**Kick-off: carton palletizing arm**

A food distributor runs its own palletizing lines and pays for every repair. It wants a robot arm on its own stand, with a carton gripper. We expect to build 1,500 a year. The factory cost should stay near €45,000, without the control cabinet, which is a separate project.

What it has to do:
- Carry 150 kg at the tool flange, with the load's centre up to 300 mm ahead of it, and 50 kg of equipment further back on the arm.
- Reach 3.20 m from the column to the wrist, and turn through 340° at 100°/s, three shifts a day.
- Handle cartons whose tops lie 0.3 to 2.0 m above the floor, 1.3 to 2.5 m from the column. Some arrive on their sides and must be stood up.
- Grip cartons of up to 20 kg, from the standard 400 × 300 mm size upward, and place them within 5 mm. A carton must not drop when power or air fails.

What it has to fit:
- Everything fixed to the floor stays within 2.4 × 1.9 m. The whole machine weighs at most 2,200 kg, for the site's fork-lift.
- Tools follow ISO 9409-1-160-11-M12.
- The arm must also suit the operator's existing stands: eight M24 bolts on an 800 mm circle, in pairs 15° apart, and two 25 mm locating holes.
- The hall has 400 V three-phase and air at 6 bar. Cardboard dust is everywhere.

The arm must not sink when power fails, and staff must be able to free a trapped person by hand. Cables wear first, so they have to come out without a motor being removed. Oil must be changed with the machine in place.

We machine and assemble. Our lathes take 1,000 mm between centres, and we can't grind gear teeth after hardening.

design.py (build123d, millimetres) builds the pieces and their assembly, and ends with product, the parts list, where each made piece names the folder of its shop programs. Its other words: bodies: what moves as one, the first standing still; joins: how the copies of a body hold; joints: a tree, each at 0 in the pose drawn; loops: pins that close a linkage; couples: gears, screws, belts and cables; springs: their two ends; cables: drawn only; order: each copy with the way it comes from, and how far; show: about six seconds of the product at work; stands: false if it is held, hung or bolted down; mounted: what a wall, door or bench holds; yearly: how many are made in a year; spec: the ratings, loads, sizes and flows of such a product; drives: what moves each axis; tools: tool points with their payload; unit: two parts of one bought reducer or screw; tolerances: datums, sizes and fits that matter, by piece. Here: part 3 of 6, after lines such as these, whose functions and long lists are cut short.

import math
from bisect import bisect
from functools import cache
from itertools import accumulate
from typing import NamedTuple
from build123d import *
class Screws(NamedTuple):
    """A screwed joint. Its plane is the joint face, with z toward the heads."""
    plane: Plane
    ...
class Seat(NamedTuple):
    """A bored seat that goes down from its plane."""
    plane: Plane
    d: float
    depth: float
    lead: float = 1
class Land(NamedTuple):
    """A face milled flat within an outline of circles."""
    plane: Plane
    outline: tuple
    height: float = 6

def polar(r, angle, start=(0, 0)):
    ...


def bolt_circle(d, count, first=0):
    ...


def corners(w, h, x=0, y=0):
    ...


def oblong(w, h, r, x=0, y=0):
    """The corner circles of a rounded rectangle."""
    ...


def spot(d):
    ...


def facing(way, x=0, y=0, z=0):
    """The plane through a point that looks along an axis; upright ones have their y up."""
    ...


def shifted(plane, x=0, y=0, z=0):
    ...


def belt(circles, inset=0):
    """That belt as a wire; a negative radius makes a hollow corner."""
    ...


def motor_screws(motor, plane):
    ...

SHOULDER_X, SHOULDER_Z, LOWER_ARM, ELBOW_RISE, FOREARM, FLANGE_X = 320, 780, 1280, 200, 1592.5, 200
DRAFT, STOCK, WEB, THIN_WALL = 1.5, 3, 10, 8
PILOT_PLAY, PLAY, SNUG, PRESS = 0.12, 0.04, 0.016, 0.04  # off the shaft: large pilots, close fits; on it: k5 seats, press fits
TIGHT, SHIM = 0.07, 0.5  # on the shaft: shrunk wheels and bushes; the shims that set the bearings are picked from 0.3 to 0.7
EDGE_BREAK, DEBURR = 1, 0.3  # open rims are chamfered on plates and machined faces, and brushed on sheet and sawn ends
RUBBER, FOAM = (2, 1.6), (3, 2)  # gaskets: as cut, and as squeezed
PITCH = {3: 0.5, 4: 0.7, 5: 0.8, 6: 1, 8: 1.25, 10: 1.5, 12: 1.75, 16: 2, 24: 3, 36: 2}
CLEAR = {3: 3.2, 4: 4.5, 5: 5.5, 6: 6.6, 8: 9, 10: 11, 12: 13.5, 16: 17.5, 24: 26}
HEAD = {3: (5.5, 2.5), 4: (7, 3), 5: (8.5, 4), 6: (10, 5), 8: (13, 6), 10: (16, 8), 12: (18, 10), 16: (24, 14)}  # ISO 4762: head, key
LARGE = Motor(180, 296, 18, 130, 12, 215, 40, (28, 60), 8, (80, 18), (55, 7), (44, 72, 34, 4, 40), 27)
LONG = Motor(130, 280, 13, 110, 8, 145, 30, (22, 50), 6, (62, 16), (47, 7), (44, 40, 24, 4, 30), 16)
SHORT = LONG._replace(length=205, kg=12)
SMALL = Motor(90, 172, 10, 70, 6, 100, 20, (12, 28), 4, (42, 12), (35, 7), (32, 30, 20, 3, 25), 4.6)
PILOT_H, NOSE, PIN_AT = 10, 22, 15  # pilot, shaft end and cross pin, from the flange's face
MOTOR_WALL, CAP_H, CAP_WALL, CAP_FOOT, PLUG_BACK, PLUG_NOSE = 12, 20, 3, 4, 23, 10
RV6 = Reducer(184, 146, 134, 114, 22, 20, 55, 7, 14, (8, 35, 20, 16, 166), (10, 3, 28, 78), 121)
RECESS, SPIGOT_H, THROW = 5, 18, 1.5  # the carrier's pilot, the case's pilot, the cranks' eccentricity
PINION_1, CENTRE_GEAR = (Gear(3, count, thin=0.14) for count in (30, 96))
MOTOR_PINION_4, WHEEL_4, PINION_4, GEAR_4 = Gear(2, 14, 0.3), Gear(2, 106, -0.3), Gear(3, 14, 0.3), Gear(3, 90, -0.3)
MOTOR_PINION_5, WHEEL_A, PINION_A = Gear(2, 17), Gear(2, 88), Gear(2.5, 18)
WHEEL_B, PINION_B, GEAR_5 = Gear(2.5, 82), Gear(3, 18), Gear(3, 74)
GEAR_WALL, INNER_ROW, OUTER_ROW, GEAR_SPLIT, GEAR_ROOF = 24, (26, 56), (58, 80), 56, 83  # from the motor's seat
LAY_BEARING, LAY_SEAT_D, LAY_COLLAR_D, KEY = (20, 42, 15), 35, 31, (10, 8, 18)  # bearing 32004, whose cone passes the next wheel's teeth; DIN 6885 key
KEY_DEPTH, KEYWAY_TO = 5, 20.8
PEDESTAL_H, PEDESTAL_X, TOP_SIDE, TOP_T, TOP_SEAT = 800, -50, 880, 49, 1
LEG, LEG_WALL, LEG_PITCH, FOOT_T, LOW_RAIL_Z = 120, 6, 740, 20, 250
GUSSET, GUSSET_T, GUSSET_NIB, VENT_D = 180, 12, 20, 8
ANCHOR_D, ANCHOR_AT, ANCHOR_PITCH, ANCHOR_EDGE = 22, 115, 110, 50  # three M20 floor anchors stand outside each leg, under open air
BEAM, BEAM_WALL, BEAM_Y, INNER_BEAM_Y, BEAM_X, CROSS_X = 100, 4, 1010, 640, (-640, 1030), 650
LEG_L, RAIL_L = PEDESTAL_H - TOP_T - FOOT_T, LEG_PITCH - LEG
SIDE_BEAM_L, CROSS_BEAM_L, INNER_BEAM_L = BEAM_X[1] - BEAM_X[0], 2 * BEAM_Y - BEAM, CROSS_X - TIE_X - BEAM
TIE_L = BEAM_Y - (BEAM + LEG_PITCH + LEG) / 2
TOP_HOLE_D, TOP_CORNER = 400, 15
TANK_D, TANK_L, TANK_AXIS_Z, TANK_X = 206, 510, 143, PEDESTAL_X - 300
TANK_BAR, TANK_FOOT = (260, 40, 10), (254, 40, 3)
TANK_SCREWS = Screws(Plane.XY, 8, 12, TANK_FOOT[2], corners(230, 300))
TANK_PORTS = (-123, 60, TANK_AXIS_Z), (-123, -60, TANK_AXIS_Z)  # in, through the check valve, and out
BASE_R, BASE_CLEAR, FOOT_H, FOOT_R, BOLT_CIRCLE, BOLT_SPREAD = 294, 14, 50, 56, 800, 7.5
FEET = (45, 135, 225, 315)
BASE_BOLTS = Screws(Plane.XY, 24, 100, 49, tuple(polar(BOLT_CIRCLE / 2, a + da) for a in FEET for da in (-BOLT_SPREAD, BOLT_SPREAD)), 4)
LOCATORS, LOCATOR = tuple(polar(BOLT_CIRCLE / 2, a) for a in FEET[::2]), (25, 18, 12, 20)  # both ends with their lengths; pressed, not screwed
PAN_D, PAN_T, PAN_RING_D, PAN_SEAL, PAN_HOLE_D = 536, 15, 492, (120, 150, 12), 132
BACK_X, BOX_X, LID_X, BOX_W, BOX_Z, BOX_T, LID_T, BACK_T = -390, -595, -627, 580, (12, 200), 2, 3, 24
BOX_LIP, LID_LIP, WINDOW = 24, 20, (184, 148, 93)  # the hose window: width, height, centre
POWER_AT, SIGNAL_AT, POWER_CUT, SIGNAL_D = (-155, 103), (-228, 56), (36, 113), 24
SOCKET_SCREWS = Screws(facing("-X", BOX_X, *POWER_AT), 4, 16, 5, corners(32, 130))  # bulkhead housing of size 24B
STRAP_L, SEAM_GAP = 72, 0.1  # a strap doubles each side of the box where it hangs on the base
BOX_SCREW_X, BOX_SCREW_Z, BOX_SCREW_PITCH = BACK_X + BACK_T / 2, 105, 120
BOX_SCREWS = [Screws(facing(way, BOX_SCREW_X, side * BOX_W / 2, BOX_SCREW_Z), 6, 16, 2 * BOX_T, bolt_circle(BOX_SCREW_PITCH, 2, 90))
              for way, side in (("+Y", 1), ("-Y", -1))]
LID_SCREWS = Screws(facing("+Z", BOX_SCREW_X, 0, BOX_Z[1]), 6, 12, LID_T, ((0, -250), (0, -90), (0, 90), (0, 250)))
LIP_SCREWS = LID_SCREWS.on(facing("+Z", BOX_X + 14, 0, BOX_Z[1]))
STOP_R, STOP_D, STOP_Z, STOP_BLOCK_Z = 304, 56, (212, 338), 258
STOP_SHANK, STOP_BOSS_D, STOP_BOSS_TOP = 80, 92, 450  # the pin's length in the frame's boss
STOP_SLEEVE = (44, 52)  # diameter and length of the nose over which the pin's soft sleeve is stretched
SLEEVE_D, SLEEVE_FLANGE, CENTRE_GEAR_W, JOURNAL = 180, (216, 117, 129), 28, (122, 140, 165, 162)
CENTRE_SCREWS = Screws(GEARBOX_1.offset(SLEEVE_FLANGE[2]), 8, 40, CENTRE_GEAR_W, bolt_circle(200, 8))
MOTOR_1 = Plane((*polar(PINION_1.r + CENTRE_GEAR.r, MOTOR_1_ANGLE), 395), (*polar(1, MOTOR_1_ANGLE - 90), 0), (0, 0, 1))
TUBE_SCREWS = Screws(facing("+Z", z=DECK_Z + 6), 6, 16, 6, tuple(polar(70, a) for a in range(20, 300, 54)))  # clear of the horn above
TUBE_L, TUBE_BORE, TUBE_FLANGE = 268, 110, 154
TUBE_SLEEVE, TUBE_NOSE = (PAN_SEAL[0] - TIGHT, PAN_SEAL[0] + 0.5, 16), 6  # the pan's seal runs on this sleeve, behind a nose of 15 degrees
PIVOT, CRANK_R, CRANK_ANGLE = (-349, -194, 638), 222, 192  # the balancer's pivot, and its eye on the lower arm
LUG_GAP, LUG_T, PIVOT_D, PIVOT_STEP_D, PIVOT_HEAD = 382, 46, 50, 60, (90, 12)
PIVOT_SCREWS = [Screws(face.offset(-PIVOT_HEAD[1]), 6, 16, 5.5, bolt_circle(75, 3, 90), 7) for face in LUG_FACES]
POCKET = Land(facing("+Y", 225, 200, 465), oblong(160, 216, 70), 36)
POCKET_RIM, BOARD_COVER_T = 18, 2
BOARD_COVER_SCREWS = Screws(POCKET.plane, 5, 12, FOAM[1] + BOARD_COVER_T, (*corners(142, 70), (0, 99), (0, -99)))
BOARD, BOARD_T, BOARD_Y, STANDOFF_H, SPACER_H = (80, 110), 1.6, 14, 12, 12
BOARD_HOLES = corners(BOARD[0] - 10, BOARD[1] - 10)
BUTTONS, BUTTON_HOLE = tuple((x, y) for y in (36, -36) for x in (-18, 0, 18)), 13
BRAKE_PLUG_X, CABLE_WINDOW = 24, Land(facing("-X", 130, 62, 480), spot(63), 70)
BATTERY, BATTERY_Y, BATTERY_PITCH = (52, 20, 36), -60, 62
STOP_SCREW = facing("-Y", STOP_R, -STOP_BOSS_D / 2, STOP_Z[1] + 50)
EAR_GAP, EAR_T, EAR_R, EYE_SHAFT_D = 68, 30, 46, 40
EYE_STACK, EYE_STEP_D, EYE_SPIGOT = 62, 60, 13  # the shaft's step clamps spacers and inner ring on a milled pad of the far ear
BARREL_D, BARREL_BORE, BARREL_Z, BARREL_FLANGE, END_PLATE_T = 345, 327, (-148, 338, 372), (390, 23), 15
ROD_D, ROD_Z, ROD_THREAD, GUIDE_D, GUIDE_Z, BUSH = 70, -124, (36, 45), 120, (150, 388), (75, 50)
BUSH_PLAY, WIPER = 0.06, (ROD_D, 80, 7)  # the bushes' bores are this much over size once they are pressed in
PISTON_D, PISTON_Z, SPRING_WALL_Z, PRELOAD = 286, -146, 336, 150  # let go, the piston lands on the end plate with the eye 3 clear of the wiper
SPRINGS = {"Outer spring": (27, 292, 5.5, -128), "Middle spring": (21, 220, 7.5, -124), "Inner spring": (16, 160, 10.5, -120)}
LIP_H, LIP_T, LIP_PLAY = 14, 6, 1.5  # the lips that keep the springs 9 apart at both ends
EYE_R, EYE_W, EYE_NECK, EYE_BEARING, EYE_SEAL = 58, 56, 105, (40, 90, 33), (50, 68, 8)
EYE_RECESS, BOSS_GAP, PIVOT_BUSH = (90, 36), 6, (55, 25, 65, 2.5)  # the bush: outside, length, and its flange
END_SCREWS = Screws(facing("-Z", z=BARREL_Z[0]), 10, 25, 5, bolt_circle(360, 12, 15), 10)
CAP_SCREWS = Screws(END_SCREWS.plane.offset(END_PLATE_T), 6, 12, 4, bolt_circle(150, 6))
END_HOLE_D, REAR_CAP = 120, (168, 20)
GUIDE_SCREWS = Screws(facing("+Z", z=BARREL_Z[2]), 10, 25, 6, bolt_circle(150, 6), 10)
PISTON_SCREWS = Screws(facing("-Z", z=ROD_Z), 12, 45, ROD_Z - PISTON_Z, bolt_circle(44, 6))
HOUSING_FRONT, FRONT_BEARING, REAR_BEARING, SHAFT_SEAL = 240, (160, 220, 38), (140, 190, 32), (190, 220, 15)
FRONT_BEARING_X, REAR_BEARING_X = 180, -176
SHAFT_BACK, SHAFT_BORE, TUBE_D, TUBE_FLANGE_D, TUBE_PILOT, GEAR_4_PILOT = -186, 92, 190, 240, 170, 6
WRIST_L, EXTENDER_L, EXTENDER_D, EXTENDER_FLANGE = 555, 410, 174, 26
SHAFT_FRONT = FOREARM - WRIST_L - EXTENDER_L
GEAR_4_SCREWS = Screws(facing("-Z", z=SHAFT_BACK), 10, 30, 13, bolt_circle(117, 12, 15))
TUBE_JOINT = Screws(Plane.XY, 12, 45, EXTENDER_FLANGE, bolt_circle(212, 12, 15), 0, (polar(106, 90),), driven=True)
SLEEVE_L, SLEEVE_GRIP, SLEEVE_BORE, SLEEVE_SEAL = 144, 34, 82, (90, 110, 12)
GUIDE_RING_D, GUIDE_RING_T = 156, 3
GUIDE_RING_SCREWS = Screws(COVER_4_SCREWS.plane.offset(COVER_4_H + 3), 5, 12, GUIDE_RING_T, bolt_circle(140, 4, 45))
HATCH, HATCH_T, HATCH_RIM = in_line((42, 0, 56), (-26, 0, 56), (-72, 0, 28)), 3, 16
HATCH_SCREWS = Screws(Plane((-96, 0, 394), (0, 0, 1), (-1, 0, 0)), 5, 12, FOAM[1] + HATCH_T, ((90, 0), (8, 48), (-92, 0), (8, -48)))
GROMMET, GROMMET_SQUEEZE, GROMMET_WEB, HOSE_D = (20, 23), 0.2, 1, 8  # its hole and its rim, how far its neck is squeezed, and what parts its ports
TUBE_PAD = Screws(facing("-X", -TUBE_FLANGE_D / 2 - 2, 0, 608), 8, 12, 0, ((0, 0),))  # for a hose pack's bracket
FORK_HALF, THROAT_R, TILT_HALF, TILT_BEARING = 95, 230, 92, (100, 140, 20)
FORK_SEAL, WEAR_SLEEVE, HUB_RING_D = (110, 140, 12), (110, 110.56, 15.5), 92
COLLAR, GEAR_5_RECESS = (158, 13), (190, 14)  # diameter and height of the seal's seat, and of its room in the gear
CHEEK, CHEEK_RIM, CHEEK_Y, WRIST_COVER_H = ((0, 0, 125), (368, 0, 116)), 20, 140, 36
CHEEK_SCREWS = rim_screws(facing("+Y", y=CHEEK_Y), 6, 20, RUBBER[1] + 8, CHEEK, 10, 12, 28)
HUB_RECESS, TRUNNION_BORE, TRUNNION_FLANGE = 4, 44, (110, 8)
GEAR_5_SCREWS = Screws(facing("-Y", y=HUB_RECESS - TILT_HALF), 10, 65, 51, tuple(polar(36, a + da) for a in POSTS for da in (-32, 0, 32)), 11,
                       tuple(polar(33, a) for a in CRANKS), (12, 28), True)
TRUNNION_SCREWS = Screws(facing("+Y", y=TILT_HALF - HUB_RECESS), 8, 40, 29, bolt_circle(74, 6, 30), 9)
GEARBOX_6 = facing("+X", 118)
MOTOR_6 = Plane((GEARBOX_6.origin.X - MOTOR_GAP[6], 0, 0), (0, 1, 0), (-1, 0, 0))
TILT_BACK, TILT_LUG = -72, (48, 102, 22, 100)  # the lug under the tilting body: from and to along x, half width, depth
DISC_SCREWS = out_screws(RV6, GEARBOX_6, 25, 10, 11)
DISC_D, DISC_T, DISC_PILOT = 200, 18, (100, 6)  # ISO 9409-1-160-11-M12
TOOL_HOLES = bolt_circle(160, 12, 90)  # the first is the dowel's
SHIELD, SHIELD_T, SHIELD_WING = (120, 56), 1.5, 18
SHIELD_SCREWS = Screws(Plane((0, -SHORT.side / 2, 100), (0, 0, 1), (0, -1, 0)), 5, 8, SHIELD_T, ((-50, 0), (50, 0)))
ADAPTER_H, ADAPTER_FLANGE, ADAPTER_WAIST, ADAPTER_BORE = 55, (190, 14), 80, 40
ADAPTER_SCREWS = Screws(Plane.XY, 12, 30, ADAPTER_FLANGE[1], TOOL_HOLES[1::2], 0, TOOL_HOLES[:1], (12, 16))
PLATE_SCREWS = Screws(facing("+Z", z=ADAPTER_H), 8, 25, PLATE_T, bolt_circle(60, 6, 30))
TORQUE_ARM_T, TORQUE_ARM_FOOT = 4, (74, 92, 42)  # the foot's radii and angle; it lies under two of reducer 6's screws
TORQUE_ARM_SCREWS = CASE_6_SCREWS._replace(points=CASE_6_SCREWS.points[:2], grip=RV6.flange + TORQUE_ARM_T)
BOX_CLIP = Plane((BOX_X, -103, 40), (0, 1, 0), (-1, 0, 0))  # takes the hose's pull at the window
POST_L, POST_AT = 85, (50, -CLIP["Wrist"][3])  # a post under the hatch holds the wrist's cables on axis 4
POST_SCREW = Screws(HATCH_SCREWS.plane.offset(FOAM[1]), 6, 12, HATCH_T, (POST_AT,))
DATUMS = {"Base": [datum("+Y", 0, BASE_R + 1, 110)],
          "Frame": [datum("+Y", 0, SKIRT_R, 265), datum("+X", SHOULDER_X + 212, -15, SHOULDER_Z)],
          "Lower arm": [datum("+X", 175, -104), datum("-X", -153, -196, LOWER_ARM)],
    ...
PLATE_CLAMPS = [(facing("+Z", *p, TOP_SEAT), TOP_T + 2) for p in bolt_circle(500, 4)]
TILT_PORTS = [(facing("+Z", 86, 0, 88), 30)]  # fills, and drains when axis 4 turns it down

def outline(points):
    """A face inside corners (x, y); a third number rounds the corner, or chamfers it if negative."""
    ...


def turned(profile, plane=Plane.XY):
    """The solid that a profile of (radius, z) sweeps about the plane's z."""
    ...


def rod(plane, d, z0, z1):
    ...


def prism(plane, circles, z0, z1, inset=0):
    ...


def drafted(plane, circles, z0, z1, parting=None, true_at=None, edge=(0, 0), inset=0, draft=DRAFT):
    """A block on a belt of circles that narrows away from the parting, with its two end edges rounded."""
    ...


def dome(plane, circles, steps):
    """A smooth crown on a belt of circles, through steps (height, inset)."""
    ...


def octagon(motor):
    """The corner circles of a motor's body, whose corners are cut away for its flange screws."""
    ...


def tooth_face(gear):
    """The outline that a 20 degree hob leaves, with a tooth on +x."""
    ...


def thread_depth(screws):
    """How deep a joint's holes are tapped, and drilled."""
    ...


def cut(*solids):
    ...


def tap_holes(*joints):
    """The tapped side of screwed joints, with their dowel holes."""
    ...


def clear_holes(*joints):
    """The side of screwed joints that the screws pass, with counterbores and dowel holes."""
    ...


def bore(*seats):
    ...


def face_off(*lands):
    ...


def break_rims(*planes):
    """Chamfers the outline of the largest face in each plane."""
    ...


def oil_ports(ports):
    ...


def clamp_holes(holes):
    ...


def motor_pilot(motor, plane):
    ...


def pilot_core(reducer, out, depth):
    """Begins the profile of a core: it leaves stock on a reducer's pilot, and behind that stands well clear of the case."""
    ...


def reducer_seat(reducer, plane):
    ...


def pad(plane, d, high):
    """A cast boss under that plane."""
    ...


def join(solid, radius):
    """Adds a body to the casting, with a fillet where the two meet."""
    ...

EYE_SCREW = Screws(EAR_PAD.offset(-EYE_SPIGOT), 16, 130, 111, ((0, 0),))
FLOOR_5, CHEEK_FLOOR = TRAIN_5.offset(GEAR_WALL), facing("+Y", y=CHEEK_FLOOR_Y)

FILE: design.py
@cache
def wrist_cover_skin():
    return dome(Plane.XY, CHEEK, [(-STOCK, 0), (10, 2), (24, 18), (WRIST_COVER_H, 76)])


@cache
def wrist_cover_room():
    return dome(Plane.XY, CHEEK, [(-10, CHEEK_RIM - 2), (10, CHEEK_RIM), (21, 30), (WRIST_COVER_H - 5, 78)])


def make_wrist_cover():
    with BuildPart() as cover:
        add(wrist_cover_skin())
        cut(wrist_cover_room(), prism(Plane.XY, CHEEK, -12, 0, -8))
        clear_holes(CHEEK_SCREWS.on(Plane.XY.offset(-RUBBER[1])))
    return cover.part


TILT_SIDES = [screws.plane.offset(HUB_RECESS) for screws in (GEAR_5_SCREWS, TRUNNION_SCREWS)]
MOTOR_6_LAND = Land(MOTOR_6, spot(124))
TILT_LANDS, TILT_SEATS = [Land(p, spot(140)) for p in TILT_SIDES], [Seat(p, TILT_BEARING[0], HUB_RECESS, 0.5) for p in TILT_SIDES]


@cache
def tilt_housing_skin():
    front = GEARBOX_6.origin.X + STOCK
    with BuildPart() as skin:
        add(turned([(0, TILT_BACK), (80, TILT_BACK, 5), (84, 30, 60), (RV6.od / 2 - 1, 76, 30), (RV6.od / 2 - 1, front), (0, front)],
                   Plane((0, 0, 0), (0, 0, -1), (1, 0, 0))))
        join(drafted(facing("-Y"), spot(128), -TILT_HALF - STOCK, TILT_HALF + STOCK, 0), 6)
        start, end, half, deep = TILT_LUG
        add(drafted(facing("-Y"), oblong(end - start, 30, 5, (start + end) / 2, 15 - deep), -half, half, 0, edge=(3, 3)))
    return skin.part


@cache
def tilt_housing_room():
    """Motor 6's pocket and the oil chamber"""
    pilot = SMALL.pilot / 2 - STOCK
    with BuildPart() as room:
        add(rod(MOTOR_6, 127, STOCK, 180))
        add(turned([*pilot_core(RV6, 40, 26), (60, -38, 3), (pilot, -38), (pilot, -70), (0, -70)], GEARBOX_6))
        add(prism(facing("+Y"), ((0, 0, 11), (110, 0, 11)), 40, 72))
        add(rod(facing("+Y"), TRUNNION_BORE, 40, 130))
    return room.part


def make_tilt_housing():
    with BuildPart() as tilt:
        add(tilt_housing_skin())
        cut(tilt_housing_room())
        face_off(*TILT_LANDS, MOTOR_6_LAND)
        bore(*TILT_SEATS, motor_pilot(SMALL, MOTOR_6))
        reducer_seat(RV6, GEARBOX_6)
        tap_holes(motor_screws(SMALL, MOTOR_6), GEAR_5_SCREWS, TRUNNION_SCREWS, *DATUMS["Tilt housing"])
        oil_ports(TILT_PORTS)
    return tilt.part


# ---- Arm tube, along z from axis 3

SHAFT_FACE = facing("+Z", z=SHAFT_FRONT)
EXTENDER_FACES = Plane.XY, facing("-Z", z=EXTENDER_L).rotated((0, 0, 180))
JOURNALS_4 = [(size[0] + PRESS) / 2 for size in (REAR_BEARING, FRONT_BEARING)]
SHAFT_SHOULDER, JOURNAL_X, SEAL_END = FRONT_BEARING_X + FRONT_BEARING[2], 174, 250


def arm_shaft_profile(stock=0):
    """Outside from the rear, then inside from the front; with stock, the casting's."""
    (rear, front), tube, flange = JOURNALS_4, TUBE_D / 2, TUBE_FLANGE_D / 2
    back, face, s, bore_r, waist = SHAFT_BACK - stock, SHAFT_FRONT + stock, stock, tube - WEB, rear - 4 - THIN_WALL
    outside = [(rear + s, back, -1), (rear + s, -138), (rear - 4, -138), (rear - 4, 140, 40), (front - 4, JOURNAL_X), (front + s, JOURNAL_X, -1),
               (front + s, SHAFT_SHOULDER - s), (tube + s, SHAFT_SHOULDER - s, -1), (tube + s, SEAL_END), (tube - 1, SEAL_END),
               (tube - 1, 535, 30), (flange, 556, 12), (flange, face, 0 if stock else -EDGE_BREAK)]
    pilot = [(78, face)] if stock else [(TUBE_PILOT / 2, face, -1), (TUBE_PILOT / 2, face - RECESS - 1), (78, face - RECESS - 1)]
    return outside, [*pilot, (78, 592, 3), (flange - WEB, 592, 6), (flange - WEB, 561, 6), (bore_r, 540, 20), (bore_r, 240, 10),
                     (front - 12, 224, 10), (front - 12, JOURNAL_X + 4, 20), (waist, 142, 20), (waist, -130), (SHAFT_BORE / 2 + 2, -150),
                     (SHAFT_BORE / 2 - s, -150), (SHAFT_BORE / 2 - s, back, 0 if stock else -1.5)]


def arm_shaft_bosses():
    hatch = drafted(HATCH_SCREWS.plane, HATCH, -30, 0, true_at=0) - rod(Plane.XY, TUBE_D - WEB, 250, 520)
    return [hatch, pad(TUBE_PAD.plane, 30, 8), pad(DATUMS["Arm shaft"][0].plane, 20, 12)]


def hatch_opening():
    return prism(HATCH_SCREWS.plane, HATCH, -50, 30, HATCH_RIM)


def make_arm_shaft():
    with BuildPart() as shaft:
        with BuildSketch(Plane.XZ):
            add(outline(sum(arm_shaft_profile(), [])))
        revolve(axis=Axis.Z)
        add(arm_shaft_bosses())
        cut(hatch_opening())
        tap_holes(GEAR_4_SCREWS, TUBE_JOINT.on(SHAFT_FACE), HATCH_SCREWS, TUBE_PAD, *DATUMS["Arm shaft"])
    return shaft.part


def extender_profile(stock=0):
    flange, tube, pilot, s = TUBE_FLANGE_D / 2, EXTENDER_D / 2, (TUBE_PILOT - PILOT_PLAY) / 2, stock
    edge = 0 if stock else -EDGE_BREAK
    half = [(tube - THIN_WALL, -RECESS - s), (pilot + s, -RECESS - s, -1), (pilot + s, -s), (flange, -s, edge), (flange, EXTENDER_FLANGE + s, edge),
            (tube + 8, EXTENDER_FLANGE + s), (tube + 8, EXTENDER_FLANGE + 8), (tube, EXTENDER_FLANGE + 26, 30)]
    return half + [(r, EXTENDER_L - z, *rest) for r, z, *rest in reversed(half)]


def make_arm_extender():
    with BuildPart() as extender:
        with BuildSketch(Plane.XZ):
            add(outline(extender_profile()))
        revolve(axis=Axis.Z)
        clear_holes(*map(TUBE_JOINT.on, EXTENDER_FACES))
    return extender.part


def make_hatch():
    with BuildPart() as hatch:
        with BuildSketch():
            add(Face(belt(HATCH)))
            Circle(GROMMET[0] / 2, mode=Mode.SUBTRACT)
            with Locations(POST_AT):
                Circle(CLEAR[POST_SCREW.m] / 2, mode=Mode.SUBTRACT)
            with Locations(*HATCH_SCREWS.points):
                Circle(CLEAR[HATCH_SCREWS.m] / 2, mode=Mode.SUBTRACT)
        extrude(amount=HATCH_T)
    return hatch.part


CORD, GROOVE = 3, (4, 2.5)  # the groove's width and depth squeeze the cord by 17%
RING_SUNK = GROOVE[1] - CORD / 2


def ring_groove(d, z):
    """The groove of a 3 mm O-ring that seals in a bore of d."""
    return turned(corners(2 * GROOVE[1], GROOVE[0], d / 2, z))


def face_groove(d, plane):
    """The groove of the same ring in a flat face."""
    return turned(corners(GROOVE[0], 2 * GROOVE[1], d / 2 - RING_SUNK), plane)


def make_oil_sleeve():
    """Pressed into the arm shaft on sealant, it turns in the cover's lip seal and keeps the oil of gear case 4 from the harness"""
    seat, r, hole, end = (SHAFT_BORE + TIGHT) / 2, SLEEVE_SEAL[0] / 2, SLEEVE_BORE / 2, SLEEVE_L - SLEEVE_GRIP
    with BuildPart() as sleeve:
        add(turned([(hole, -SLEEVE_GRIP, -2), (seat, -SLEEVE_GRIP, -1), (seat, 0), (r, 0), (r, end - 5), (r - 1.5, end), (hole, end, -1)]))
    return sleeve.part


GUIDE_RING = [(35.5, -12), (37.5, 6, 14), (50, 15, 10), (60, 15, 4), (64, GUIDE_RING_T, 1), (GUIDE_RING_D / 2 - 0.2, GUIDE_RING_T, 1),
              (GUIDE_RING_D / 2, 0), (62, 0, 2), (58, 12, 2), (51, 12, 7), (40.4, 4.5, 11), (38.5, -12)]


def make_cable_guide():
    with BuildPart() as guide:
        with BuildSketch(Plane.XZ):
            add(outline(GUIDE_RING))
        revolve(axis=Axis.Z)
        clear_holes(GUIDE_RING_SCREWS.on(Plane.XY))
    return guide.part


# ---- Balancer

BARREL_BOSSES = [facing(way, y=side * (LUG_GAP / 2 - BOSS_GAP)) for way, side in (("+Y", 1), ("-Y", -1))]
BARREL_LANDS = Land(END_SCREWS.plane, spot(BARREL_FLANGE[0] + 10), 12), Land(GUIDE_SCREWS.plane, spot(260), 12)
BARREL_TAPS, BOSS_T = 46, 32
LIFTING_BOSS, LIFTING_BOSS_H = facing("+X", BARREL_D / 2, 0, 90), 15
BOSS_LANDS, BOSS_SEATS = [Land(boss, spot(126)) for boss in BARREL_BOSSES], [Seat(boss, PIVOT_BUSH[0], PIVOT_BUSH[1] + 1) for boss in BARREL_BOSSES]
GUIDE_SEAT = Seat(GUIDE_SCREWS.plane, GUIDE_D, BARREL_Z[2] - SPRING_WALL_Z + 1)
PISTON_TOP = SPRINGS["Inner spring"][3] + LIP_H
PISTON_SEAT = Seat(facing("+Z", z=PISTON_TOP), ROD_D, PISTON_TOP - ROD_Z)
WIPER_Z = GUIDE_Z[1] - EYE_RECESS[1] - WIPER[2]
EYE_LEAST = round(math.dist((SHOULDER_X, SHOULDER_Z), PIVOT[::2])) - CRANK_R


@cache
def barrel_skin():
    (back, front, nose), (flange, thick), r = BARREL_Z, BARREL_FLANGE, BARREL_D / 2
    with BuildPart() as skin:
        add(turned([(0, back - STOCK), (flange / 2, back - STOCK), (flange / 2, back + thick, 5), (r, back + thick + 8, 10), (r, front, 14),
                    (124, front + 20, 10), (120, nose + STOCK), (0, nose + STOCK)], Plane.XY.rotated((0, 0, 180))))
        for boss in BARREL_BOSSES:
            join(drafted(boss, spot(116), -30, STOCK, true_at=0, draft=8), 8)
        join(turned([(0, -10), (30, -10), (20, 13, 8), (0, LIFTING_BOSS_H)], LIFTING_BOSS), 14)
    return skin.part


def spring_lips(levels, way):
    """A profile from the outer spring's seat to the inner one's, over the tapered lips between them."""
    points = []
    for (wire, outside, _, _), z, following in zip(SPRINGS.values(), levels, levels[1:]):
        r, top = outside / 2 - wire - LIP_PLAY, following + way * LIP_H
        points += [(r, z), (r - 0.5, top, 2), (r - LIP_T + 0.5, top, 2), (r - LIP_T, following)]
    return points


@cache
def barrel_room():
    r, guide, wall = BARREL_BORE / 2, GUIDE_D / 2 - STOCK, SPRING_WALL_Z
    with BuildPart() as room:
        add(turned([(0, -210), (r, -210), (r, wall, 14), *spring_lips([wall] * len(SPRINGS), -1), (guide, wall), (guide, 430), (0, 430)]))
        cut(*[turned([(0, -BOSS_T), (38, -BOSS_T, 4), (58, -15), (0, -15)], boss) for boss in BARREL_BOSSES])
    return room.part


def make_balancer_barrel():
    with BuildPart() as barrel:
        add(barrel_skin())
        cut(barrel_room())
        face_off(*BARREL_LANDS, *BOSS_LANDS)
        break_rims(END_SCREWS.plane)
        bore(GUIDE_SEAT, *BOSS_SEATS)
        for screws in (END_SCREWS, GUIDE_SCREWS):
            with Locations(screws.plane), Locations(*screws.points):
                Hole(screws.m / 2, BARREL_TAPS)
    return barrel.part


def make_end_plate():
    with BuildPart() as plate:
        with BuildSketch():
            Circle(BARREL_FLANGE[0] / 2)
            Circle(END_HOLE_D / 2, mode=Mode.SUBTRACT)
            with Locations(*CAP_SCREWS.points):
                Circle(CAP_SCREWS.m / 2, mode=Mode.SUBTRACT)
        extrude(amount=END_PLATE_T)
        break_rims(Plane.XY, Plane.XY.offset(END_PLATE_T))
        clear_holes(END_SCREWS.on(Plane.XY))
    return plate.part


def rear_cap_profile():
    (d, high), t = REAR_CAP, CAP_SCREWS.grip
    return [(0, high), (46, high, 14), (66, t, 3), (d / 2 - 0.3, t, 1), (d / 2, 0)], [(65, 0, 5), (45, high - 3, 11), (0, high - 3)]


def make_rear_cap():
    with BuildPart() as cap:
        with BuildSketch(Plane.XZ):
            add(outline(sum(rear_cap_profile(), [])))
        revolve(axis=Axis.Z)
        clear_holes(CAP_SCREWS.on(Plane.XY))
    return cap.part


def make_rod_guide():
    (back, front), seat, (recess, deep) = GUIDE_Z, (GUIDE_D - PILOT_PLAY) / 2, EYE_RECESS
    with BuildPart() as guide:
        add(turned([(BUSH[0] / 2, back, -1), (46, back, -2), (50, 300), (seat, SPRING_WALL_Z - LIP_H), (seat, BARREL_Z[2]), (88, BARREL_Z[2]), (88, front, -2),
                    (recess / 2, front, -3), (recess / 2, front - deep), (WIPER[1] / 2, front - deep, -0.5), (WIPER[1] / 2, WIPER_Z),
                    (BUSH[0] / 2, WIPER_Z, -1)]))
        clear_holes(GUIDE_SCREWS)
    return guide.part


def piston_profile(stock=0):
    """From the back, round the rim and over the springs' seats, to the top of the hub; with stock, the casting's."""
    seats, (wire, outside, _, _) = [seat for *_, seat in SPRINGS.values()], SPRINGS["Inner spring"]
    hub = outside / 2 - wire - LIP_PLAY
    return [(0, PISTON_Z - stock), (PISTON_D / 2 + stock / 2, PISTON_Z - stock), (PISTON_D / 2 + 0.7 * stock, seats[0]), *spring_lips(seats, 1),
            (hub, seats[-1]), (hub - 0.5, PISTON_TOP, 2), (0, PISTON_TOP)]


def make_piston():
    with BuildPart() as piston:
        add(turned(piston_profile()))
        bore(PISTON_SEAT)
        clear_holes(PISTON_SCREWS)
    return piston.part


def make_piston_rod():
    r, (m, long), shoulder = (ROD_D - 1.5 * PLAY) / 2, ROD_THREAD, EYE_LEAST - EYE_NECK
    with BuildPart() as piston_rod:
        add(turned([(0, ROD_Z), (r, ROD_Z, -1.5), (r, shoulder, -1.5), (m / 2, shoulder), (m / 2, shoulder + long, -2), (0, shoulder + long)]))
        cut(turned([(m / 2 - 1.5, shoulder), (m, shoulder), (m, shoulder + 5), (m / 2 - 1.5, shoulder + 5)]))  # thread relief
        tap_holes(PISTON_SCREWS)
    return piston_rod.part


EYE_SIDES = facing("+Z", z=EYE_W / 2), facing("-Z", z=-EYE_W / 2)
EYE_THREAD = Screws(facing("-X", -EYE_NECK), ROD_THREAD[0], ROD_THREAD[1], 0, ((0, 0),))
EYE_LANDS = *(Land(side, oblong(200, 140, 26, -25)) for side in EYE_SIDES), Land(EYE_THREAD.plane, spot(96))
GREASE_PORTS = [Screws(Plane((*polar(EYE_R, a), 0), (0, 0, 1), (*polar(1, a), 0)), 6, 10, 0, ((0, 0),)) for a in (115, -115)]  # inlet, outlet
EYE_SEATS = Seat(EYE_SIDES[0], EYE_BEARING[1] - SNUG, (EYE_W + EYE_BEARING[2]) / 2), Seat(facing("+Z", z=-EYE_BEARING[2] / 2), EYE_SEAL[1], 13, 0)


@cache
def rod_eye_skin():
    end = -EYE_NECK - STOCK + 6
    keyhole = ((0, 0, EYE_R + 1), (-62, 46, -16), (end, 24, 6), (end, -24, 6), (-62, -46, -16))
    return drafted(Plane.XY, keyhole, -EYE_W / 2 - 2, EYE_W / 2 + 2, 0, edge=(4, 4))


def make_rod_eye():
    tap, drill = thread_depth(EYE_THREAD)
    with BuildPart() as eye:
        add(rod_eye_skin())
        face_off(*EYE_LANDS)
        bore(*EYE_SEATS)
        cut(rod(EYE_THREAD.plane, EYE_THREAD.m, -tap, 1), rod(EYE_THREAD.plane, EYE_THREAD.m - PITCH[EYE_THREAD.m], -drill, 0))
        tap_holes(*GREASE_PORTS)
    return eye.part


EYE_COVER_T, EYE_SPACER_L = (EYE_W - EYE_BEARING[2]) / 2, (EYE_STACK - EYE_BEARING[2]) / 2


def make_eye_cover():
    r, seal = (EYE_BEARING[1] + 2 * PRESS) / 2, EYE_SEAL[1] / 2
    with BuildPart() as cover:
        add(turned([(seal, 0), (r, 0, -0.5), (r, EYE_COVER_T), (seal, EYE_COVER_T, -0.5)]))
        cut(ring_groove(EYE_BEARING[1], EYE_COVER_T / 2))
    return cover.part


def make_eye_spacer():
    inner, outer = EYE_SHAFT_D / 2 + 0.05, EYE_SEAL[0] / 2
    with BuildPart() as spacer:
        add(turned([(inner, 0, -0.5), (outer, 0, -1), (outer, EYE_SPACER_L, -1), (inner, EYE_SPACER_L, -0.5)]))
    return spacer.part

def make_eye_shaft():
    """z counts from the floor of its seat in the far ear."""
    r, step, hole, shoulder = (EYE_SHAFT_D - PLAY / 2) / 2, (EYE_STEP_D - PLAY) / 2, CLEAR[EYE_SCREW.m] / 2, EYE_SPIGOT + EYE_STACK
    with BuildPart() as shaft:
        add(turned([(hole, 1), (r, 1, -1.5), (r, shoulder), (step, shoulder, -1.5), (step, EYE_SCREW.grip, -1), (hole, EYE_SCREW.grip)]))
    return shaft.part


def make_pivot_shaft():
    """Its shoulder, not the cast lug, takes the thrust of the bush's flange."""
    r, step, (head, thick) = (PIVOT_D - PLAY) / 2, (PIVOT_STEP_D - PLAY) / 2, PIVOT_HEAD
    boss = thick - LUG_T - BOSS_GAP
    end, shoulder = boss - PIVOT_BUSH[1], boss + PIVOT_BUSH[3] + 0.5
    with BuildPart() as shaft:
        add(turned([(0, end), (r, end, -1.5), (r, shoulder), (step, shoulder, -0.5), (step, 0), (head / 2, 0), (head / 2, thick, -1), (0, thick)]))
        clear_holes(PIVOT_SCREWS[0].on(Plane.XY))
    return shaft.part


def coil_spring(name):
    """The room that the coils take; the middle spring is wound to the other hand"""
    wire, outside, _, seat = SPRINGS[name]
    with BuildPart() as coil:
        with BuildSketch():
            Circle(outside / 2)
            Circle(outside / 2 - wire, mode=Mode.SUBTRACT)
        extrude(amount=SPRING_WALL_Z - seat - DRAWN)
    return coil.part


def make_outer_spring():
    return coil_spring("Outer spring")


def make_middle_spring():
    return coil_spring("Middle spring")


def make_inner_spring():
    return coil_spring("Inner spring")


# ---- Gears

WHEEL_W = OUTER_ROW[1] - OUTER_ROW[0]
PINION_1_TEETH = (MOTOR_1.origin.Z - CENTRE_SCREWS.plane.origin.Z - CENTRE_GEAR_W - 2, MOTOR_1.origin.Z - CENTRE_SCREWS.plane.origin.Z + 2)
PINION_4_TEETH, PINION_5_TEETH = (OUTER_ROW[0] - 1, OUTER_ROW[1] + 1), (INNER_ROW[1] - WHEEL_W - 1, INNER_ROW[1] + 1)
INNER_PINION, OUTER_PINION = (INNER_ROW[0], OUTER_ROW[0]), (INNER_ROW[1], OUTER_ROW[1] + 1)
INNER_WHEEL = (INNER_ROW[1] - WHEEL_W, INNER_ROW[1])
GEAR_4_TEETH = (-GEAR_4_PILOT, INNER_ROW[1] - INNER_ROW[0] - GEAR_4_PILOT)
HUB_L = GEAR_5_SCREWS.plane.origin.Y - FLOOR_5.origin.Y
GEAR_5_TEETH, SLEEVE_LAND_D = tuple(HUB_L - GEAR_WALL + t for t in INNER_ROW), WEAR_SLEEVE[0] + TIGHT


def teeth(gear, z0, z1):
    extrude(Plane.XY.offset(z0) * tooth_face(gear), z1 - z0, dir=(0, 0, 1))


def pin_hole(motor):
    return rod(facing("+X", z=PIN_AT), motor.pin, -motor.shaft, motor.shaft)


def shank_profile(motor):
    r, end = (motor.shank[0] + PRESS) / 2, NOSE - motor.shank[1]
    return [(0, end), (r, end, -1), (r, NOSE)]


def motor_pinion(motor, gear, span, neck):
    """A pinion whose shank is shrunk into the rotor as far as the front bearing, and pinned; z counts from the motor's seat."""
    with BuildPart() as pinion:
        add(turned([*shank_profile(motor), (neck / 2, NOSE), (neck / 2, span[0]), (0, span[0])]))
        teeth(gear, *span)
        cut(pin_hole(motor))
    return pinion.part


def make_motor_pinion_1():
    return motor_pinion(LARGE, PINION_1, PINION_1_TEETH, 40)


def make_motor_pinion_4():
    return motor_pinion(LONG, MOTOR_PINION_4, PINION_4_TEETH, 24)


def make_motor_pinion_5():
    return motor_pinion(SHORT, MOTOR_PINION_5, PINION_5_TEETH, 26)


def pinion_shaft(gear, span, seat):
    """A pinion cut on its shaft, with a keyed seat on which a wheel is shrunk."""
    r, ends = (LAY_BEARING[0] + SNUG) / 2, (GEAR_WALL - LAY_BEARING[2], GEAR_ROOF + LAY_BEARING[2])
    with BuildPart() as shaft:
        add(turned([(0, ends[0]), (r, ends[0], -1), (r, ends[1], -1), (0, ends[1])]))
        add([rod(Plane.XY, LAY_COLLAR_D, GEAR_WALL, GEAR_ROOF), rod(Plane.XY, LAY_SEAT_D + TIGHT, *seat)])
        teeth(gear, *span)
        with BuildSketch(facing("+X", LAY_SEAT_D / 2 - KEY_DEPTH, 0, sum(seat) / 2)):
            SlotOverall(KEY[2], KEY[0], rotation=90)
        extrude(amount=KEY[1], mode=Mode.SUBTRACT)
    return shaft.part


def make_pinion_shaft_4():
    return pinion_shaft(PINION_4, INNER_PINION, OUTER_ROW)


def make_pinion_shaft_a():
    return pinion_shaft(PINION_A, OUTER_PINION, INNER_WHEEL)


def make_pinion_shaft_b():
    return pinion_shaft(PINION_B, INNER_PINION, OUTER_ROW)


def keyed_wheel(gear):
    with BuildPart() as wheel:
        teeth(gear, 0, WHEEL_W)
        bore(Seat(facing("+Z", z=WHEEL_W), LAY_SEAT_D, WHEEL_W), Seat(facing("-Z"), LAY_SEAT_D, 2))
        Box(KEYWAY_TO, KEY[0], WHEEL_W, align=(Align.MIN, Align.CENTER, Align.MIN), mode=Mode.SUBTRACT)
    return wheel.part


def make_wheel_4():
    return keyed_wheel(WHEEL_4)


def make_wheel_a():
    return keyed_wheel(WHEEL_A)


def make_wheel_b():
    return keyed_wheel(WHEEL_B)


def make_centre_gear():
    with BuildPart() as gear:
        teeth(CENTRE_GEAR, 0, CENTRE_GEAR_W)
        bore(Seat(facing("-Z"), SLEEVE_D, CENTRE_GEAR_W))
        clear_holes(CENTRE_SCREWS.on(Plane.XY))
    return gear.part


def make_gear_4():
    """Its hub goes warm over the rear bearing's journal, and so runs true with it."""
    hub = SHAFT_BACK - REAR_BEARING_X + SHIM
    with BuildPart() as gear:
        teeth(GEAR_4, *GEAR_4_TEETH)
        add(rod(Plane.XY, REAR_BEARING[0] + 12, hub, 0))
        bore(Seat(facing("-Z", z=hub), REAR_BEARING[0], -hub), Seat(facing("-Z"), SHAFT_BORE + 3, GEAR_4_TEETH[1], 0),
             Seat(facing("+Z", z=GEAR_4_TEETH[1]), 138, GEAR_4_TEETH[1] - GEAR_4_SCREWS.grip))
        clear_holes(GEAR_4_SCREWS.on(Plane.XY))
    return gear.part


def hub_profile():
    """A hub of axis 5 goes chilled through its bearing. Its end slips into the tilting body, which is then turned until the holes meet."""
    pilot, seat, start = (TILT_BEARING[0] - PLAY) / 2, (TILT_BEARING[0] + SNUG) / 2, HUB_L - TILT_BEARING[2] - 1
    return [(pilot, 0, -1), (pilot, start), (seat, start)]


def gear_5_blank():
    r, shoulder = (TILT_BEARING[0] + SNUG) / 2, SLEEVE_LAND_D / 2
    with BuildPart() as blank:
        teeth(GEAR_5, *GEAR_5_TEETH)
        add(turned([(0, 0), *hub_profile(), (r, HUB_L), (shoulder, HUB_L, -1), (shoulder, GEAR_5_TEETH[0]), (0, GEAR_5_TEETH[0])]))
        cut(rod(Plane.XY, TRUNNION_BORE, 0, GEAR_5_TEETH[1]))
    return blank.part


def make_gear_5():
    """Its hub is a trunnion of the tilting body. The fork's seal runs on a sleeve, which lies between the bearing and the recess's floor."""
    with BuildPart() as gear:
        add(gear_5_blank())
        cut(ring(SLEEVE_LAND_D, GEAR_5_RECESS[0], GEAR_5_TEETH[0], GEAR_5_TEETH[0] + GEAR_5_RECESS[1]), face_groove(HUB_RING_D, Plane.XY))
        clear_holes(GEAR_5_SCREWS.on(Plane.XY))
    return gear.part


# ---- Turned pieces

def make_trunnion():
    r, hole, (flange, thick) = (TILT_BEARING[0] + SNUG) / 2, TRUNNION_BORE / 2, TRUNNION_FLANGE
    with BuildPart() as trunnion:
        add(turned([(hole, 0), *hub_profile(), (r, HUB_L + SHIM), (flange / 2, HUB_L + SHIM), (flange / 2, HUB_L + thick, -1), (hole, HUB_L + thick, 6)]))
        clear_holes(TRUNNION_SCREWS.on(Plane.XY))
    return trunnion.part


DISC_H = FLANGE_X - DISC_SCREWS.plane.origin.X


def make_turning_disc():
    pilot, hub, (centring, deep) = RV6.carrier / 2, RV6.carrier / 2 + 9, DISC_PILOT
    with BuildPart() as disc:
        add(turned([(0, 0), (pilot, 0), (pilot, -RECESS, -1), (hub, -RECESS, -1), (hub, DISC_H - DISC_T, 3), (DISC_D / 2, DISC_H - DISC_T, -1),
                    (DISC_D / 2, DISC_H, -1), (centring / 2, DISC_H, -1), (centring / 2, DISC_H - deep), (0, DISC_H - deep)]))
        with Locations(Plane.XY.offset(DISC_H)), Locations(*TOOL_HOLES):
            Hole(ADAPTER_SCREWS.m / 2)
        clear_holes(DISC_SCREWS.on(Plane.XY))
        tap_holes(*DATUMS["Turning disc"])
    return disc.part


TUBE_RINGS = -12, -65  # in the frame, and in the carrier


def make_cable_tube():
    """Lines the bore of axis 1, and is the inner wall of its oil bath"""
    r, hole, t, end, shoulder = JOURNAL[0] / 2 - 0.1, TUBE_BORE / 2, TUBE_SCREWS.grip, PAN_SEAL[0] / 2, TUBE_NOSE + TUBE_SLEEVE[2] - TUBE_L
    with BuildPart() as tube:
        add(turned([(hole, -TUBE_L, 2), (end - 1.6, -TUBE_L), (end, TUBE_NOSE - TUBE_L), (end, shoulder), (r, shoulder, -0.4), (r, 0),
                    (TUBE_FLANGE / 2, 0), (TUBE_FLANGE / 2, t, -1), (hole, t, 6)]))
        cut(*[ring_groove(JOURNAL[0], z) for z in TUBE_RINGS])
        clear_holes(TUBE_SCREWS.on(Plane.XY))
    return tube.part


STOP_GROOVE_Z = STOP_SCREW.origin.Z - STOP_Z[1]


def make_stop_pin():
    """The drive's peak bends it to 210 MPa, and it springs back. In a crash it yields at 9,800 N m, or 30,000 N m about the axis, before either
    casting does, and takes 8.5 kJ before it clears the block; the robot at full reach, load and speed brings 6.1 kJ."""
    r, tip, (nose, long) = STOP_D / 2 - 0.05, STOP_Z[0] - STOP_Z[1], STOP_SLEEVE
    with BuildPart() as pin:
        add(turned([(0, tip), (nose / 2, tip, -2), (nose / 2, tip + long), (r, tip + long, -1), (r, STOP_SHANK, -2), (0, STOP_SHANK)]))
        cut(turned(corners(4, 10, STOP_D / 2, STOP_GROOVE_Z)))
    return pin.part


def make_locating_pin():
    big, low, small, high = LOCATOR
    with BuildPart() as pin:
        add(turned([(0, -low), ((big - PLAY) / 2, -low, -2), ((big - PLAY) / 2, 0), ((small + PRESS) / 2, 0), ((small + PRESS) / 2, high, -1), (0, high)]))
    return pin.part


# ---- Covers and sheet metal

def cap_screws(motor):
    return Screws(facing("+Z", z=motor.length), 5, 12, RUBBER[1] + CAP_FOOT, bolt_circle(motor.pcd - HEAD[motor.m][0] - 14, 4, 45))


def cap_bodies(motor):
    """The outside of a motor's cover, with a scallop at each screw, and the room in it."""
    screws, bodies = cap_screws(motor), []
    for wall, floor in ((0, CAP_FOOT), (CAP_WALL, -2)):
        body = drafted(Plane.XY, octagon(motor), -wall / 3, CAP_H - wall, true_at=0, edge=(0, 7 - wall), inset=wall, draft=4)
        for x, y in screws.points:
            scallop = ((x, y, 5.5 + wall), (1.3 * x, 1.3 * y, 7 + wall))
            body -= drafted(Plane.XY, scallop, floor, CAP_H + 1, CAP_H + 1, CAP_FOOT, draft=4)
        bodies.append(body)
    return bodies


def motor_cover(motor):
    outside, room = cap_bodies(motor)
    with BuildPart() as cover:
        add(outside)
        cut(room)
        clear_holes(cap_screws(motor).on(Plane.XY))
    return cover.part


def make_large_motor_cover():
    return motor_cover(LARGE)


def make_medium_motor_cover():
    return motor_cover(LONG)


def make_small_motor_cover():
    return motor_cover(SMALL)


def gasket(rim, opening, screws, sheet):
    with BuildPart() as seal:
        with BuildSketch():
            add(Face(belt(rim), [belt(opening)]))
            with Locations(*screws.points):
                Circle(CLEAR[screws.m] / 2, mode=Mode.SUBTRACT)
        extrude(amount=sheet[0])
    return seal.part


def motor_gasket(motor):
    return octagon(motor), spot(motor.side - 2 * MOTOR_WALL), cap_screws(motor)


def make_large_motor_gasket():
    return gasket(*motor_gasket(LARGE), RUBBER)


def make_medium_motor_gasket():
    return gasket(*motor_gasket(LONG), RUBBER)


def make_small_motor_gasket():
    return gasket(*motor_gasket(SMALL), RUBBER)


WRIST_GASKET = CHEEK, [(x, y, r - CHEEK_RIM) for x, y, r in CHEEK], CHEEK_SCREWS
HATCH_GASKET = HATCH, [(x, y, r - HATCH_RIM) for x, y, r in HATCH], HATCH_SCREWS


def make_wrist_gasket():
    return gasket(*WRIST_GASKET, RUBBER)


def make_hatch_gasket():
    return gasket(*HATCH_GASKET, FOAM)


CLINCH = {6: (8.7, 11, 4)}  # shank, body, height
STANDOFF_D = 4.2


def channel(width, legs, t):
    """A bent U, its back on y = 0 and its legs toward +y, with an inside radius of one thickness."""
    a = width / 2
    return outline([(a, legs), (a - t, legs), (a - t, t, t), (t - a, t, t), (t - a, legs), (-a, legs), (-a, 0, 2 * t), (a, 0, 2 * t)])


BOX_DEEP, BOX_TOP, BOX_LIP_W = BACK_X + BACK_T - 2 - BOX_X, BOX_Z[1] - 6, BOX_W - 16


def make_connector_box():
    t, top = BOX_T, BOX_Z[1]
    with BuildPart() as box:
        with BuildSketch(Plane((BOX_X, 0, BOX_Z[0]), (0, -1, 0), (0, 0, 1))):
            add(channel(BOX_W + 2 * t, BOX_DEEP, t))
        extrude(amount=BOX_TOP - BOX_Z[0])
        chamfer(edges().group_by(Axis.Z)[0] + edges().filter_by(Axis.Z).group_by(Axis.X)[-1], DEBURR)
        with BuildSketch(facing("-Y", BOX_X)):
            add(outline([(0, BOX_TOP), (t, BOX_TOP), (t, top - t, t), (BOX_LIP, top - t), (BOX_LIP, top), (0, top, 2 * t)]))
        extrude(amount=BOX_LIP_W / 2, both=True)
        with BuildSketch(facing("+X", BOX_X)):
            with Locations((0, WINDOW[2])):
                RectangleRounded(*WINDOW[:2], 6)
        extrude(amount=t, mode=Mode.SUBTRACT)
        chamfer([edge for face in faces() for window in face.inner_wires() for edge in window.edges()], DEBURR)
        with BuildSketch(facing("+X", BOX_X)):
            with Locations(SIGNAL_AT):
                Circle(SIGNAL_D / 2 + 0.25)
            with Locations(POWER_AT):
                RectangleRounded(*POWER_CUT, 2)
                with Locations(*SOCKET_SCREWS.points):
                    Circle(CLEAR[SOCKET_SCREWS.m] / 2)
        extrude(amount=t, mode=Mode.SUBTRACT)
        with Locations(BOX_CLIP, *(shifted(LIP_SCREWS.plane, *p) for p in LIP_SCREWS.points)):
            Hole(CLINCH[6][0] / 2, t)
        clear_holes(*BOX_SCREWS)
    return box.part


def make_box_floor():
    """Welded in"""
    back, front, half = BOX_X + BOX_T + SEAM_GAP, BACK_X - 0.5, BOX_W / 2 - SEAM_GAP
    with BuildPart() as floor:
        with BuildSketch():
            add(outline([(back, -half, BOX_T), (front, -half), (front, half), (back, half, BOX_T)]))
        extrude(amount=BOX_T)
    return floor.part


def make_box_strap():
    """x counts forward from its screws."""
    with BuildPart() as strap:
        with BuildSketch():
            with Locations((BOX_X + BOX_DEEP - BOX_SCREW_X - STRAP_L / 2, 0)):
                RectangleRounded(STRAP_L, 2 * (BOX_TOP - BOX_SCREW_Z), 3)
            with GridLocations(0, BOX_SCREW_PITCH, 1, 2):
                Circle(CLEAR[BOX_SCREWS[0].m] / 2, mode=Mode.SUBTRACT)
        extrude(amount=BOX_T)
    return strap.part


LID_W, LID_L = BOX_W + 22, BACK_X + BACK_T - LID_X


def make_rear_cover():
    with BuildPart() as lid:
        with BuildSketch(Plane((LID_X, 0, BOX_Z[1] + LID_T), (0, -1, 0), (1, 0, 0))):
            add(channel(LID_W, LID_LIP, LID_T))
        extrude(amount=LID_L)
        ends, lips = edges().group_by(Axis.X), edges().filter_by(Axis.X).group_by(Axis.Z)[0]
        chamfer(ends[0] + ends[-1] + lips, DEBURR)
        clear_holes(LID_SCREWS, LIP_SCREWS)
    return lid.part


STANDOFFS = [(x, y + BOARD_Y) for x, y in BOARD_HOLES] + [(side * BATTERY_PITCH / 2, BATTERY_Y) for side in (1, -1)]


def make_board_cover():
    with BuildPart() as cover:
        with BuildSketch():
            add(Face(belt(POCKET.outline, 1.5)))
            with Locations(*BOARD_COVER_SCREWS.points):
                Circle(CLEAR[BOARD_COVER_SCREWS.m] / 2, mode=Mode.SUBTRACT)
            with Locations(*STANDOFFS):
                Circle(STANDOFF_D / 2, mode=Mode.SUBTRACT)
            with Locations((0, BOARD_Y)), Locations(*BUTTONS):
                Circle(BUTTON_HOLE / 2, mode=Mode.SUBTRACT)
        extrude(amount=BOARD_COVER_T)
    return cover.part


BOARD_GASKET = *([(x, y, r - inset) for x, y, r in POCKET.outline] for inset in (1.5, POCKET_RIM)), BOARD_COVER_SCREWS


def make_board_gasket():
    return gasket(*BOARD_GASKET, FOAM)


def bare_board():
    with BuildPart() as board:
        with BuildSketch():
            Rectangle(*BOARD)
            with Locations(*BOARD_HOLES):
                Circle(CLEAR[3] / 2, mode=Mode.SUBTRACT)
        extrude(amount=BOARD_T)
    return board.part


def make_measurement_board():
    return bare_board()


def make_brake_release_board():
    with BuildPart() as board:
        add(bare_board())
        with Locations((BRAKE_PLUG_X + 2.2, 0)):
            Hole(1.5)  # the peg of a Micro-Fit 3.0 header
    return board.part


def make_heat_shield():
    """Lies between motor 5 and the harness"""
    half, t, slant = SHIELD[1] / 2, SHIELD_T, SHIELD_T * math.tan(math.radians(22.5))
    under = [polar(SHIELD_WING, -45, (half, 0)), (half, 0, t)]
    over = [(half + slant, t, 2 * t), polar(t, 45, under[0])]
    with BuildPart() as shield:
        with BuildSketch(Plane.YZ):
            add(outline(over + under + [(-x, *rest) for x, *rest in reversed(over + under)]))
        extrude(amount=SHIELD[0] / 2, both=True)
        clear_holes(SHIELD_SCREWS.on(Plane.XY))
    return shield.part


# ---- Pedestal and floor beams

FOOT_SEATS = [Land(Plane.XY, tuple((*polar(BOLT_CIRCLE / 2, a + da), 52) for da in (-BOLT_SPREAD, BOLT_SPREAD))) for a in FEET]


def make_pedestal_plate():
    with BuildPart() as plate:
        with BuildSketch(Plane.XY.offset(TOP_SEAT)):
            with Locations((PEDESTAL_X, 0)):
                RectangleRounded(TOP_SIDE, TOP_SIDE, TOP_CORNER)
            Circle(TOP_HOLE_D / 2, mode=Mode.SUBTRACT)
            with Locations(*BASE_BOLTS.points):
                Circle(BASE_BOLTS.m / 2, mode=Mode.SUBTRACT)
            with Locations(*LOCATORS):
                Circle(LOCATOR[0] / 2, mode=Mode.SUBTRACT)
        extrude(amount=-TOP_T - TOP_SEAT)
        break_rims(Plane.XY.offset(TOP_SEAT), Plane.XY.offset(-TOP_T))
        face_off(*FOOT_SEATS)
        clamp_holes(PLATE_CLAMPS)
    return plate.part


def box_section(side, wall, length):
    """A length of square hollow section along z, with a vent for welding."""
    with BuildPart() as tube:
        with BuildSketch():
            RectangleRounded(side, side, 2 * wall)
            RectangleRounded(side - 2 * wall, side - 2 * wall, wall, mode=Mode.SUBTRACT)
        extrude(amount=length / 2, both=True)
        with Locations(facing("-Y", y=-side / 2)):
            Hole(VENT_D / 2, wall + 1)
    return tube.part


def make_pedestal_leg():
    return box_section(LEG, LEG_WALL, LEG_L)


def make_pedestal_rail():
    return box_section(LEG, LEG_WALL, RAIL_L)


def make_side_beam():
    """Its ends stay open, so their edges are broken inside and out."""
    with BuildPart() as beam:
        add(box_section(BEAM, BEAM_WALL, SIDE_BEAM_L))
        levels = edges().group_by(Axis.Z)
        chamfer(levels[0] + levels[-1], DEBURR)
    return beam.part


def make_cross_beam():
    return box_section(BEAM, BEAM_WALL, CROSS_BEAM_L)


def make_inner_beam():
    return box_section(BEAM, BEAM_WALL, INNER_BEAM_L)


def make_tie_beam():
    return box_section(BEAM, BEAM_WALL, TIE_L)


def make_foot_plate():
    """A T with the leg on its stem; its bar lies outward, along +x, and leaves the leg's side free for a tie beam."""
    heel, near, far, wide = -LEG / 2 - 15, ANCHOR_AT - ANCHOR_EDGE, ANCHOR_AT + ANCHOR_EDGE, ANCHOR_PITCH + ANCHOR_EDGE
    half = [(far, wide, 10), (near, wide, 10), (near, LEG / 2, 10), (heel, LEG / 2, 10)]
    with BuildPart() as foot:
        with BuildSketch():
            add(outline(half + [(x, -y, r) for x, y, r in reversed(half)]))
            with Locations((ANCHOR_AT, 0)), GridLocations(0, ANCHOR_PITCH, 1, 3):
                Circle(ANCHOR_D / 2, mode=Mode.SUBTRACT)
        extrude(amount=FOOT_T)
    return foot.part


def make_tank_bar():
    long, wide, thick = TANK_BAR
    with BuildPart() as bar:
        with BuildSketch():
            RectangleRounded(long, wide, 5)
            with GridLocations(2 * TANK_SCREWS.points[0][0], 0, 2, 1):
                Circle(TANK_SCREWS.m / 2, mode=Mode.SUBTRACT)
        extrude(amount=thick)
    return bar.part


def make_air_tank():
    """Bought. It lies along y on two feet, with its drain cock underneath"""
    r, half, (long, wide, thick) = TANK_D / 2, TANK_L / 2, TANK_FOOT
    with BuildPart() as tank:
        add(turned([(0, -half), (r, -half, 50), (r, half, 50), (0, half)], facing("+Y", z=TANK_AXIS_Z)))
        for _, y in TANK_SCREWS.points[::2]:
            add(prism(Plane.XY, oblong(160, 4, 1, 0, y), 0, TANK_AXIS_Z))
            add(prism(Plane.XY, oblong(long, wide, 3, 0, y), 0, thick))
        add([rod(facing("-X", *port), 16, -30, 0) for port in TANK_PORTS])
        add(rod(facing("-Z", z=TANK_AXIS_Z - r), 12, -5, 25))
        clear_holes(TANK_SCREWS)
    return tank.part


def make_gusset():
    with BuildPart() as gusset:
        with BuildSketch():
            Polygon((GUSSET_NIB, 0), (GUSSET, 0), (GUSSET, GUSSET_NIB), (GUSSET_NIB, GUSSET), (0, GUSSET), (0, GUSSET_NIB), align=None)
        extrude(amount=GUSSET_T)
    return gusset.part


# ---- Gripper

def make_gripper_adapter():
    (flange, thick), pilot, hole = ADAPTER_FLANGE, (DISC_PILOT[0] - PLAY) / 2, ADAPTER_BORE / 2
    with BuildPart() as adapter:
        add(turned([(hole, -RECESS), (pilot, -RECESS, -1), (pilot, 0), (flange / 2, 0, -1), (flange / 2, thick, -1),
                    (ADAPTER_WAIST / 2, thick, 5), (ADAPTER_WAIST / 2, ADAPTER_H, -1), (hole, ADAPTER_H)]))
        clear_holes(ADAPTER_SCREWS)
        tap_holes(PLATE_SCREWS)
    return adapter.part


def torque_arm_foot():
    inner, outer, angle = TORQUE_ARM_FOOT
    with BuildSketch(mode=Mode.PRIVATE) as foot:
        Circle(outer)
        Circle(inner, mode=Mode.SUBTRACT)
        Polygon((0, 0), (2 * outer, 0), polar(2 * outer, angle), align=None, mode=Mode.INTERSECT)
        with Locations(*TORQUE_ARM_SCREWS.points):
            Circle(CLEAR[TORQUE_ARM_SCREWS.m] / 2, mode=Mode.SUBTRACT)
    return foot.sketch
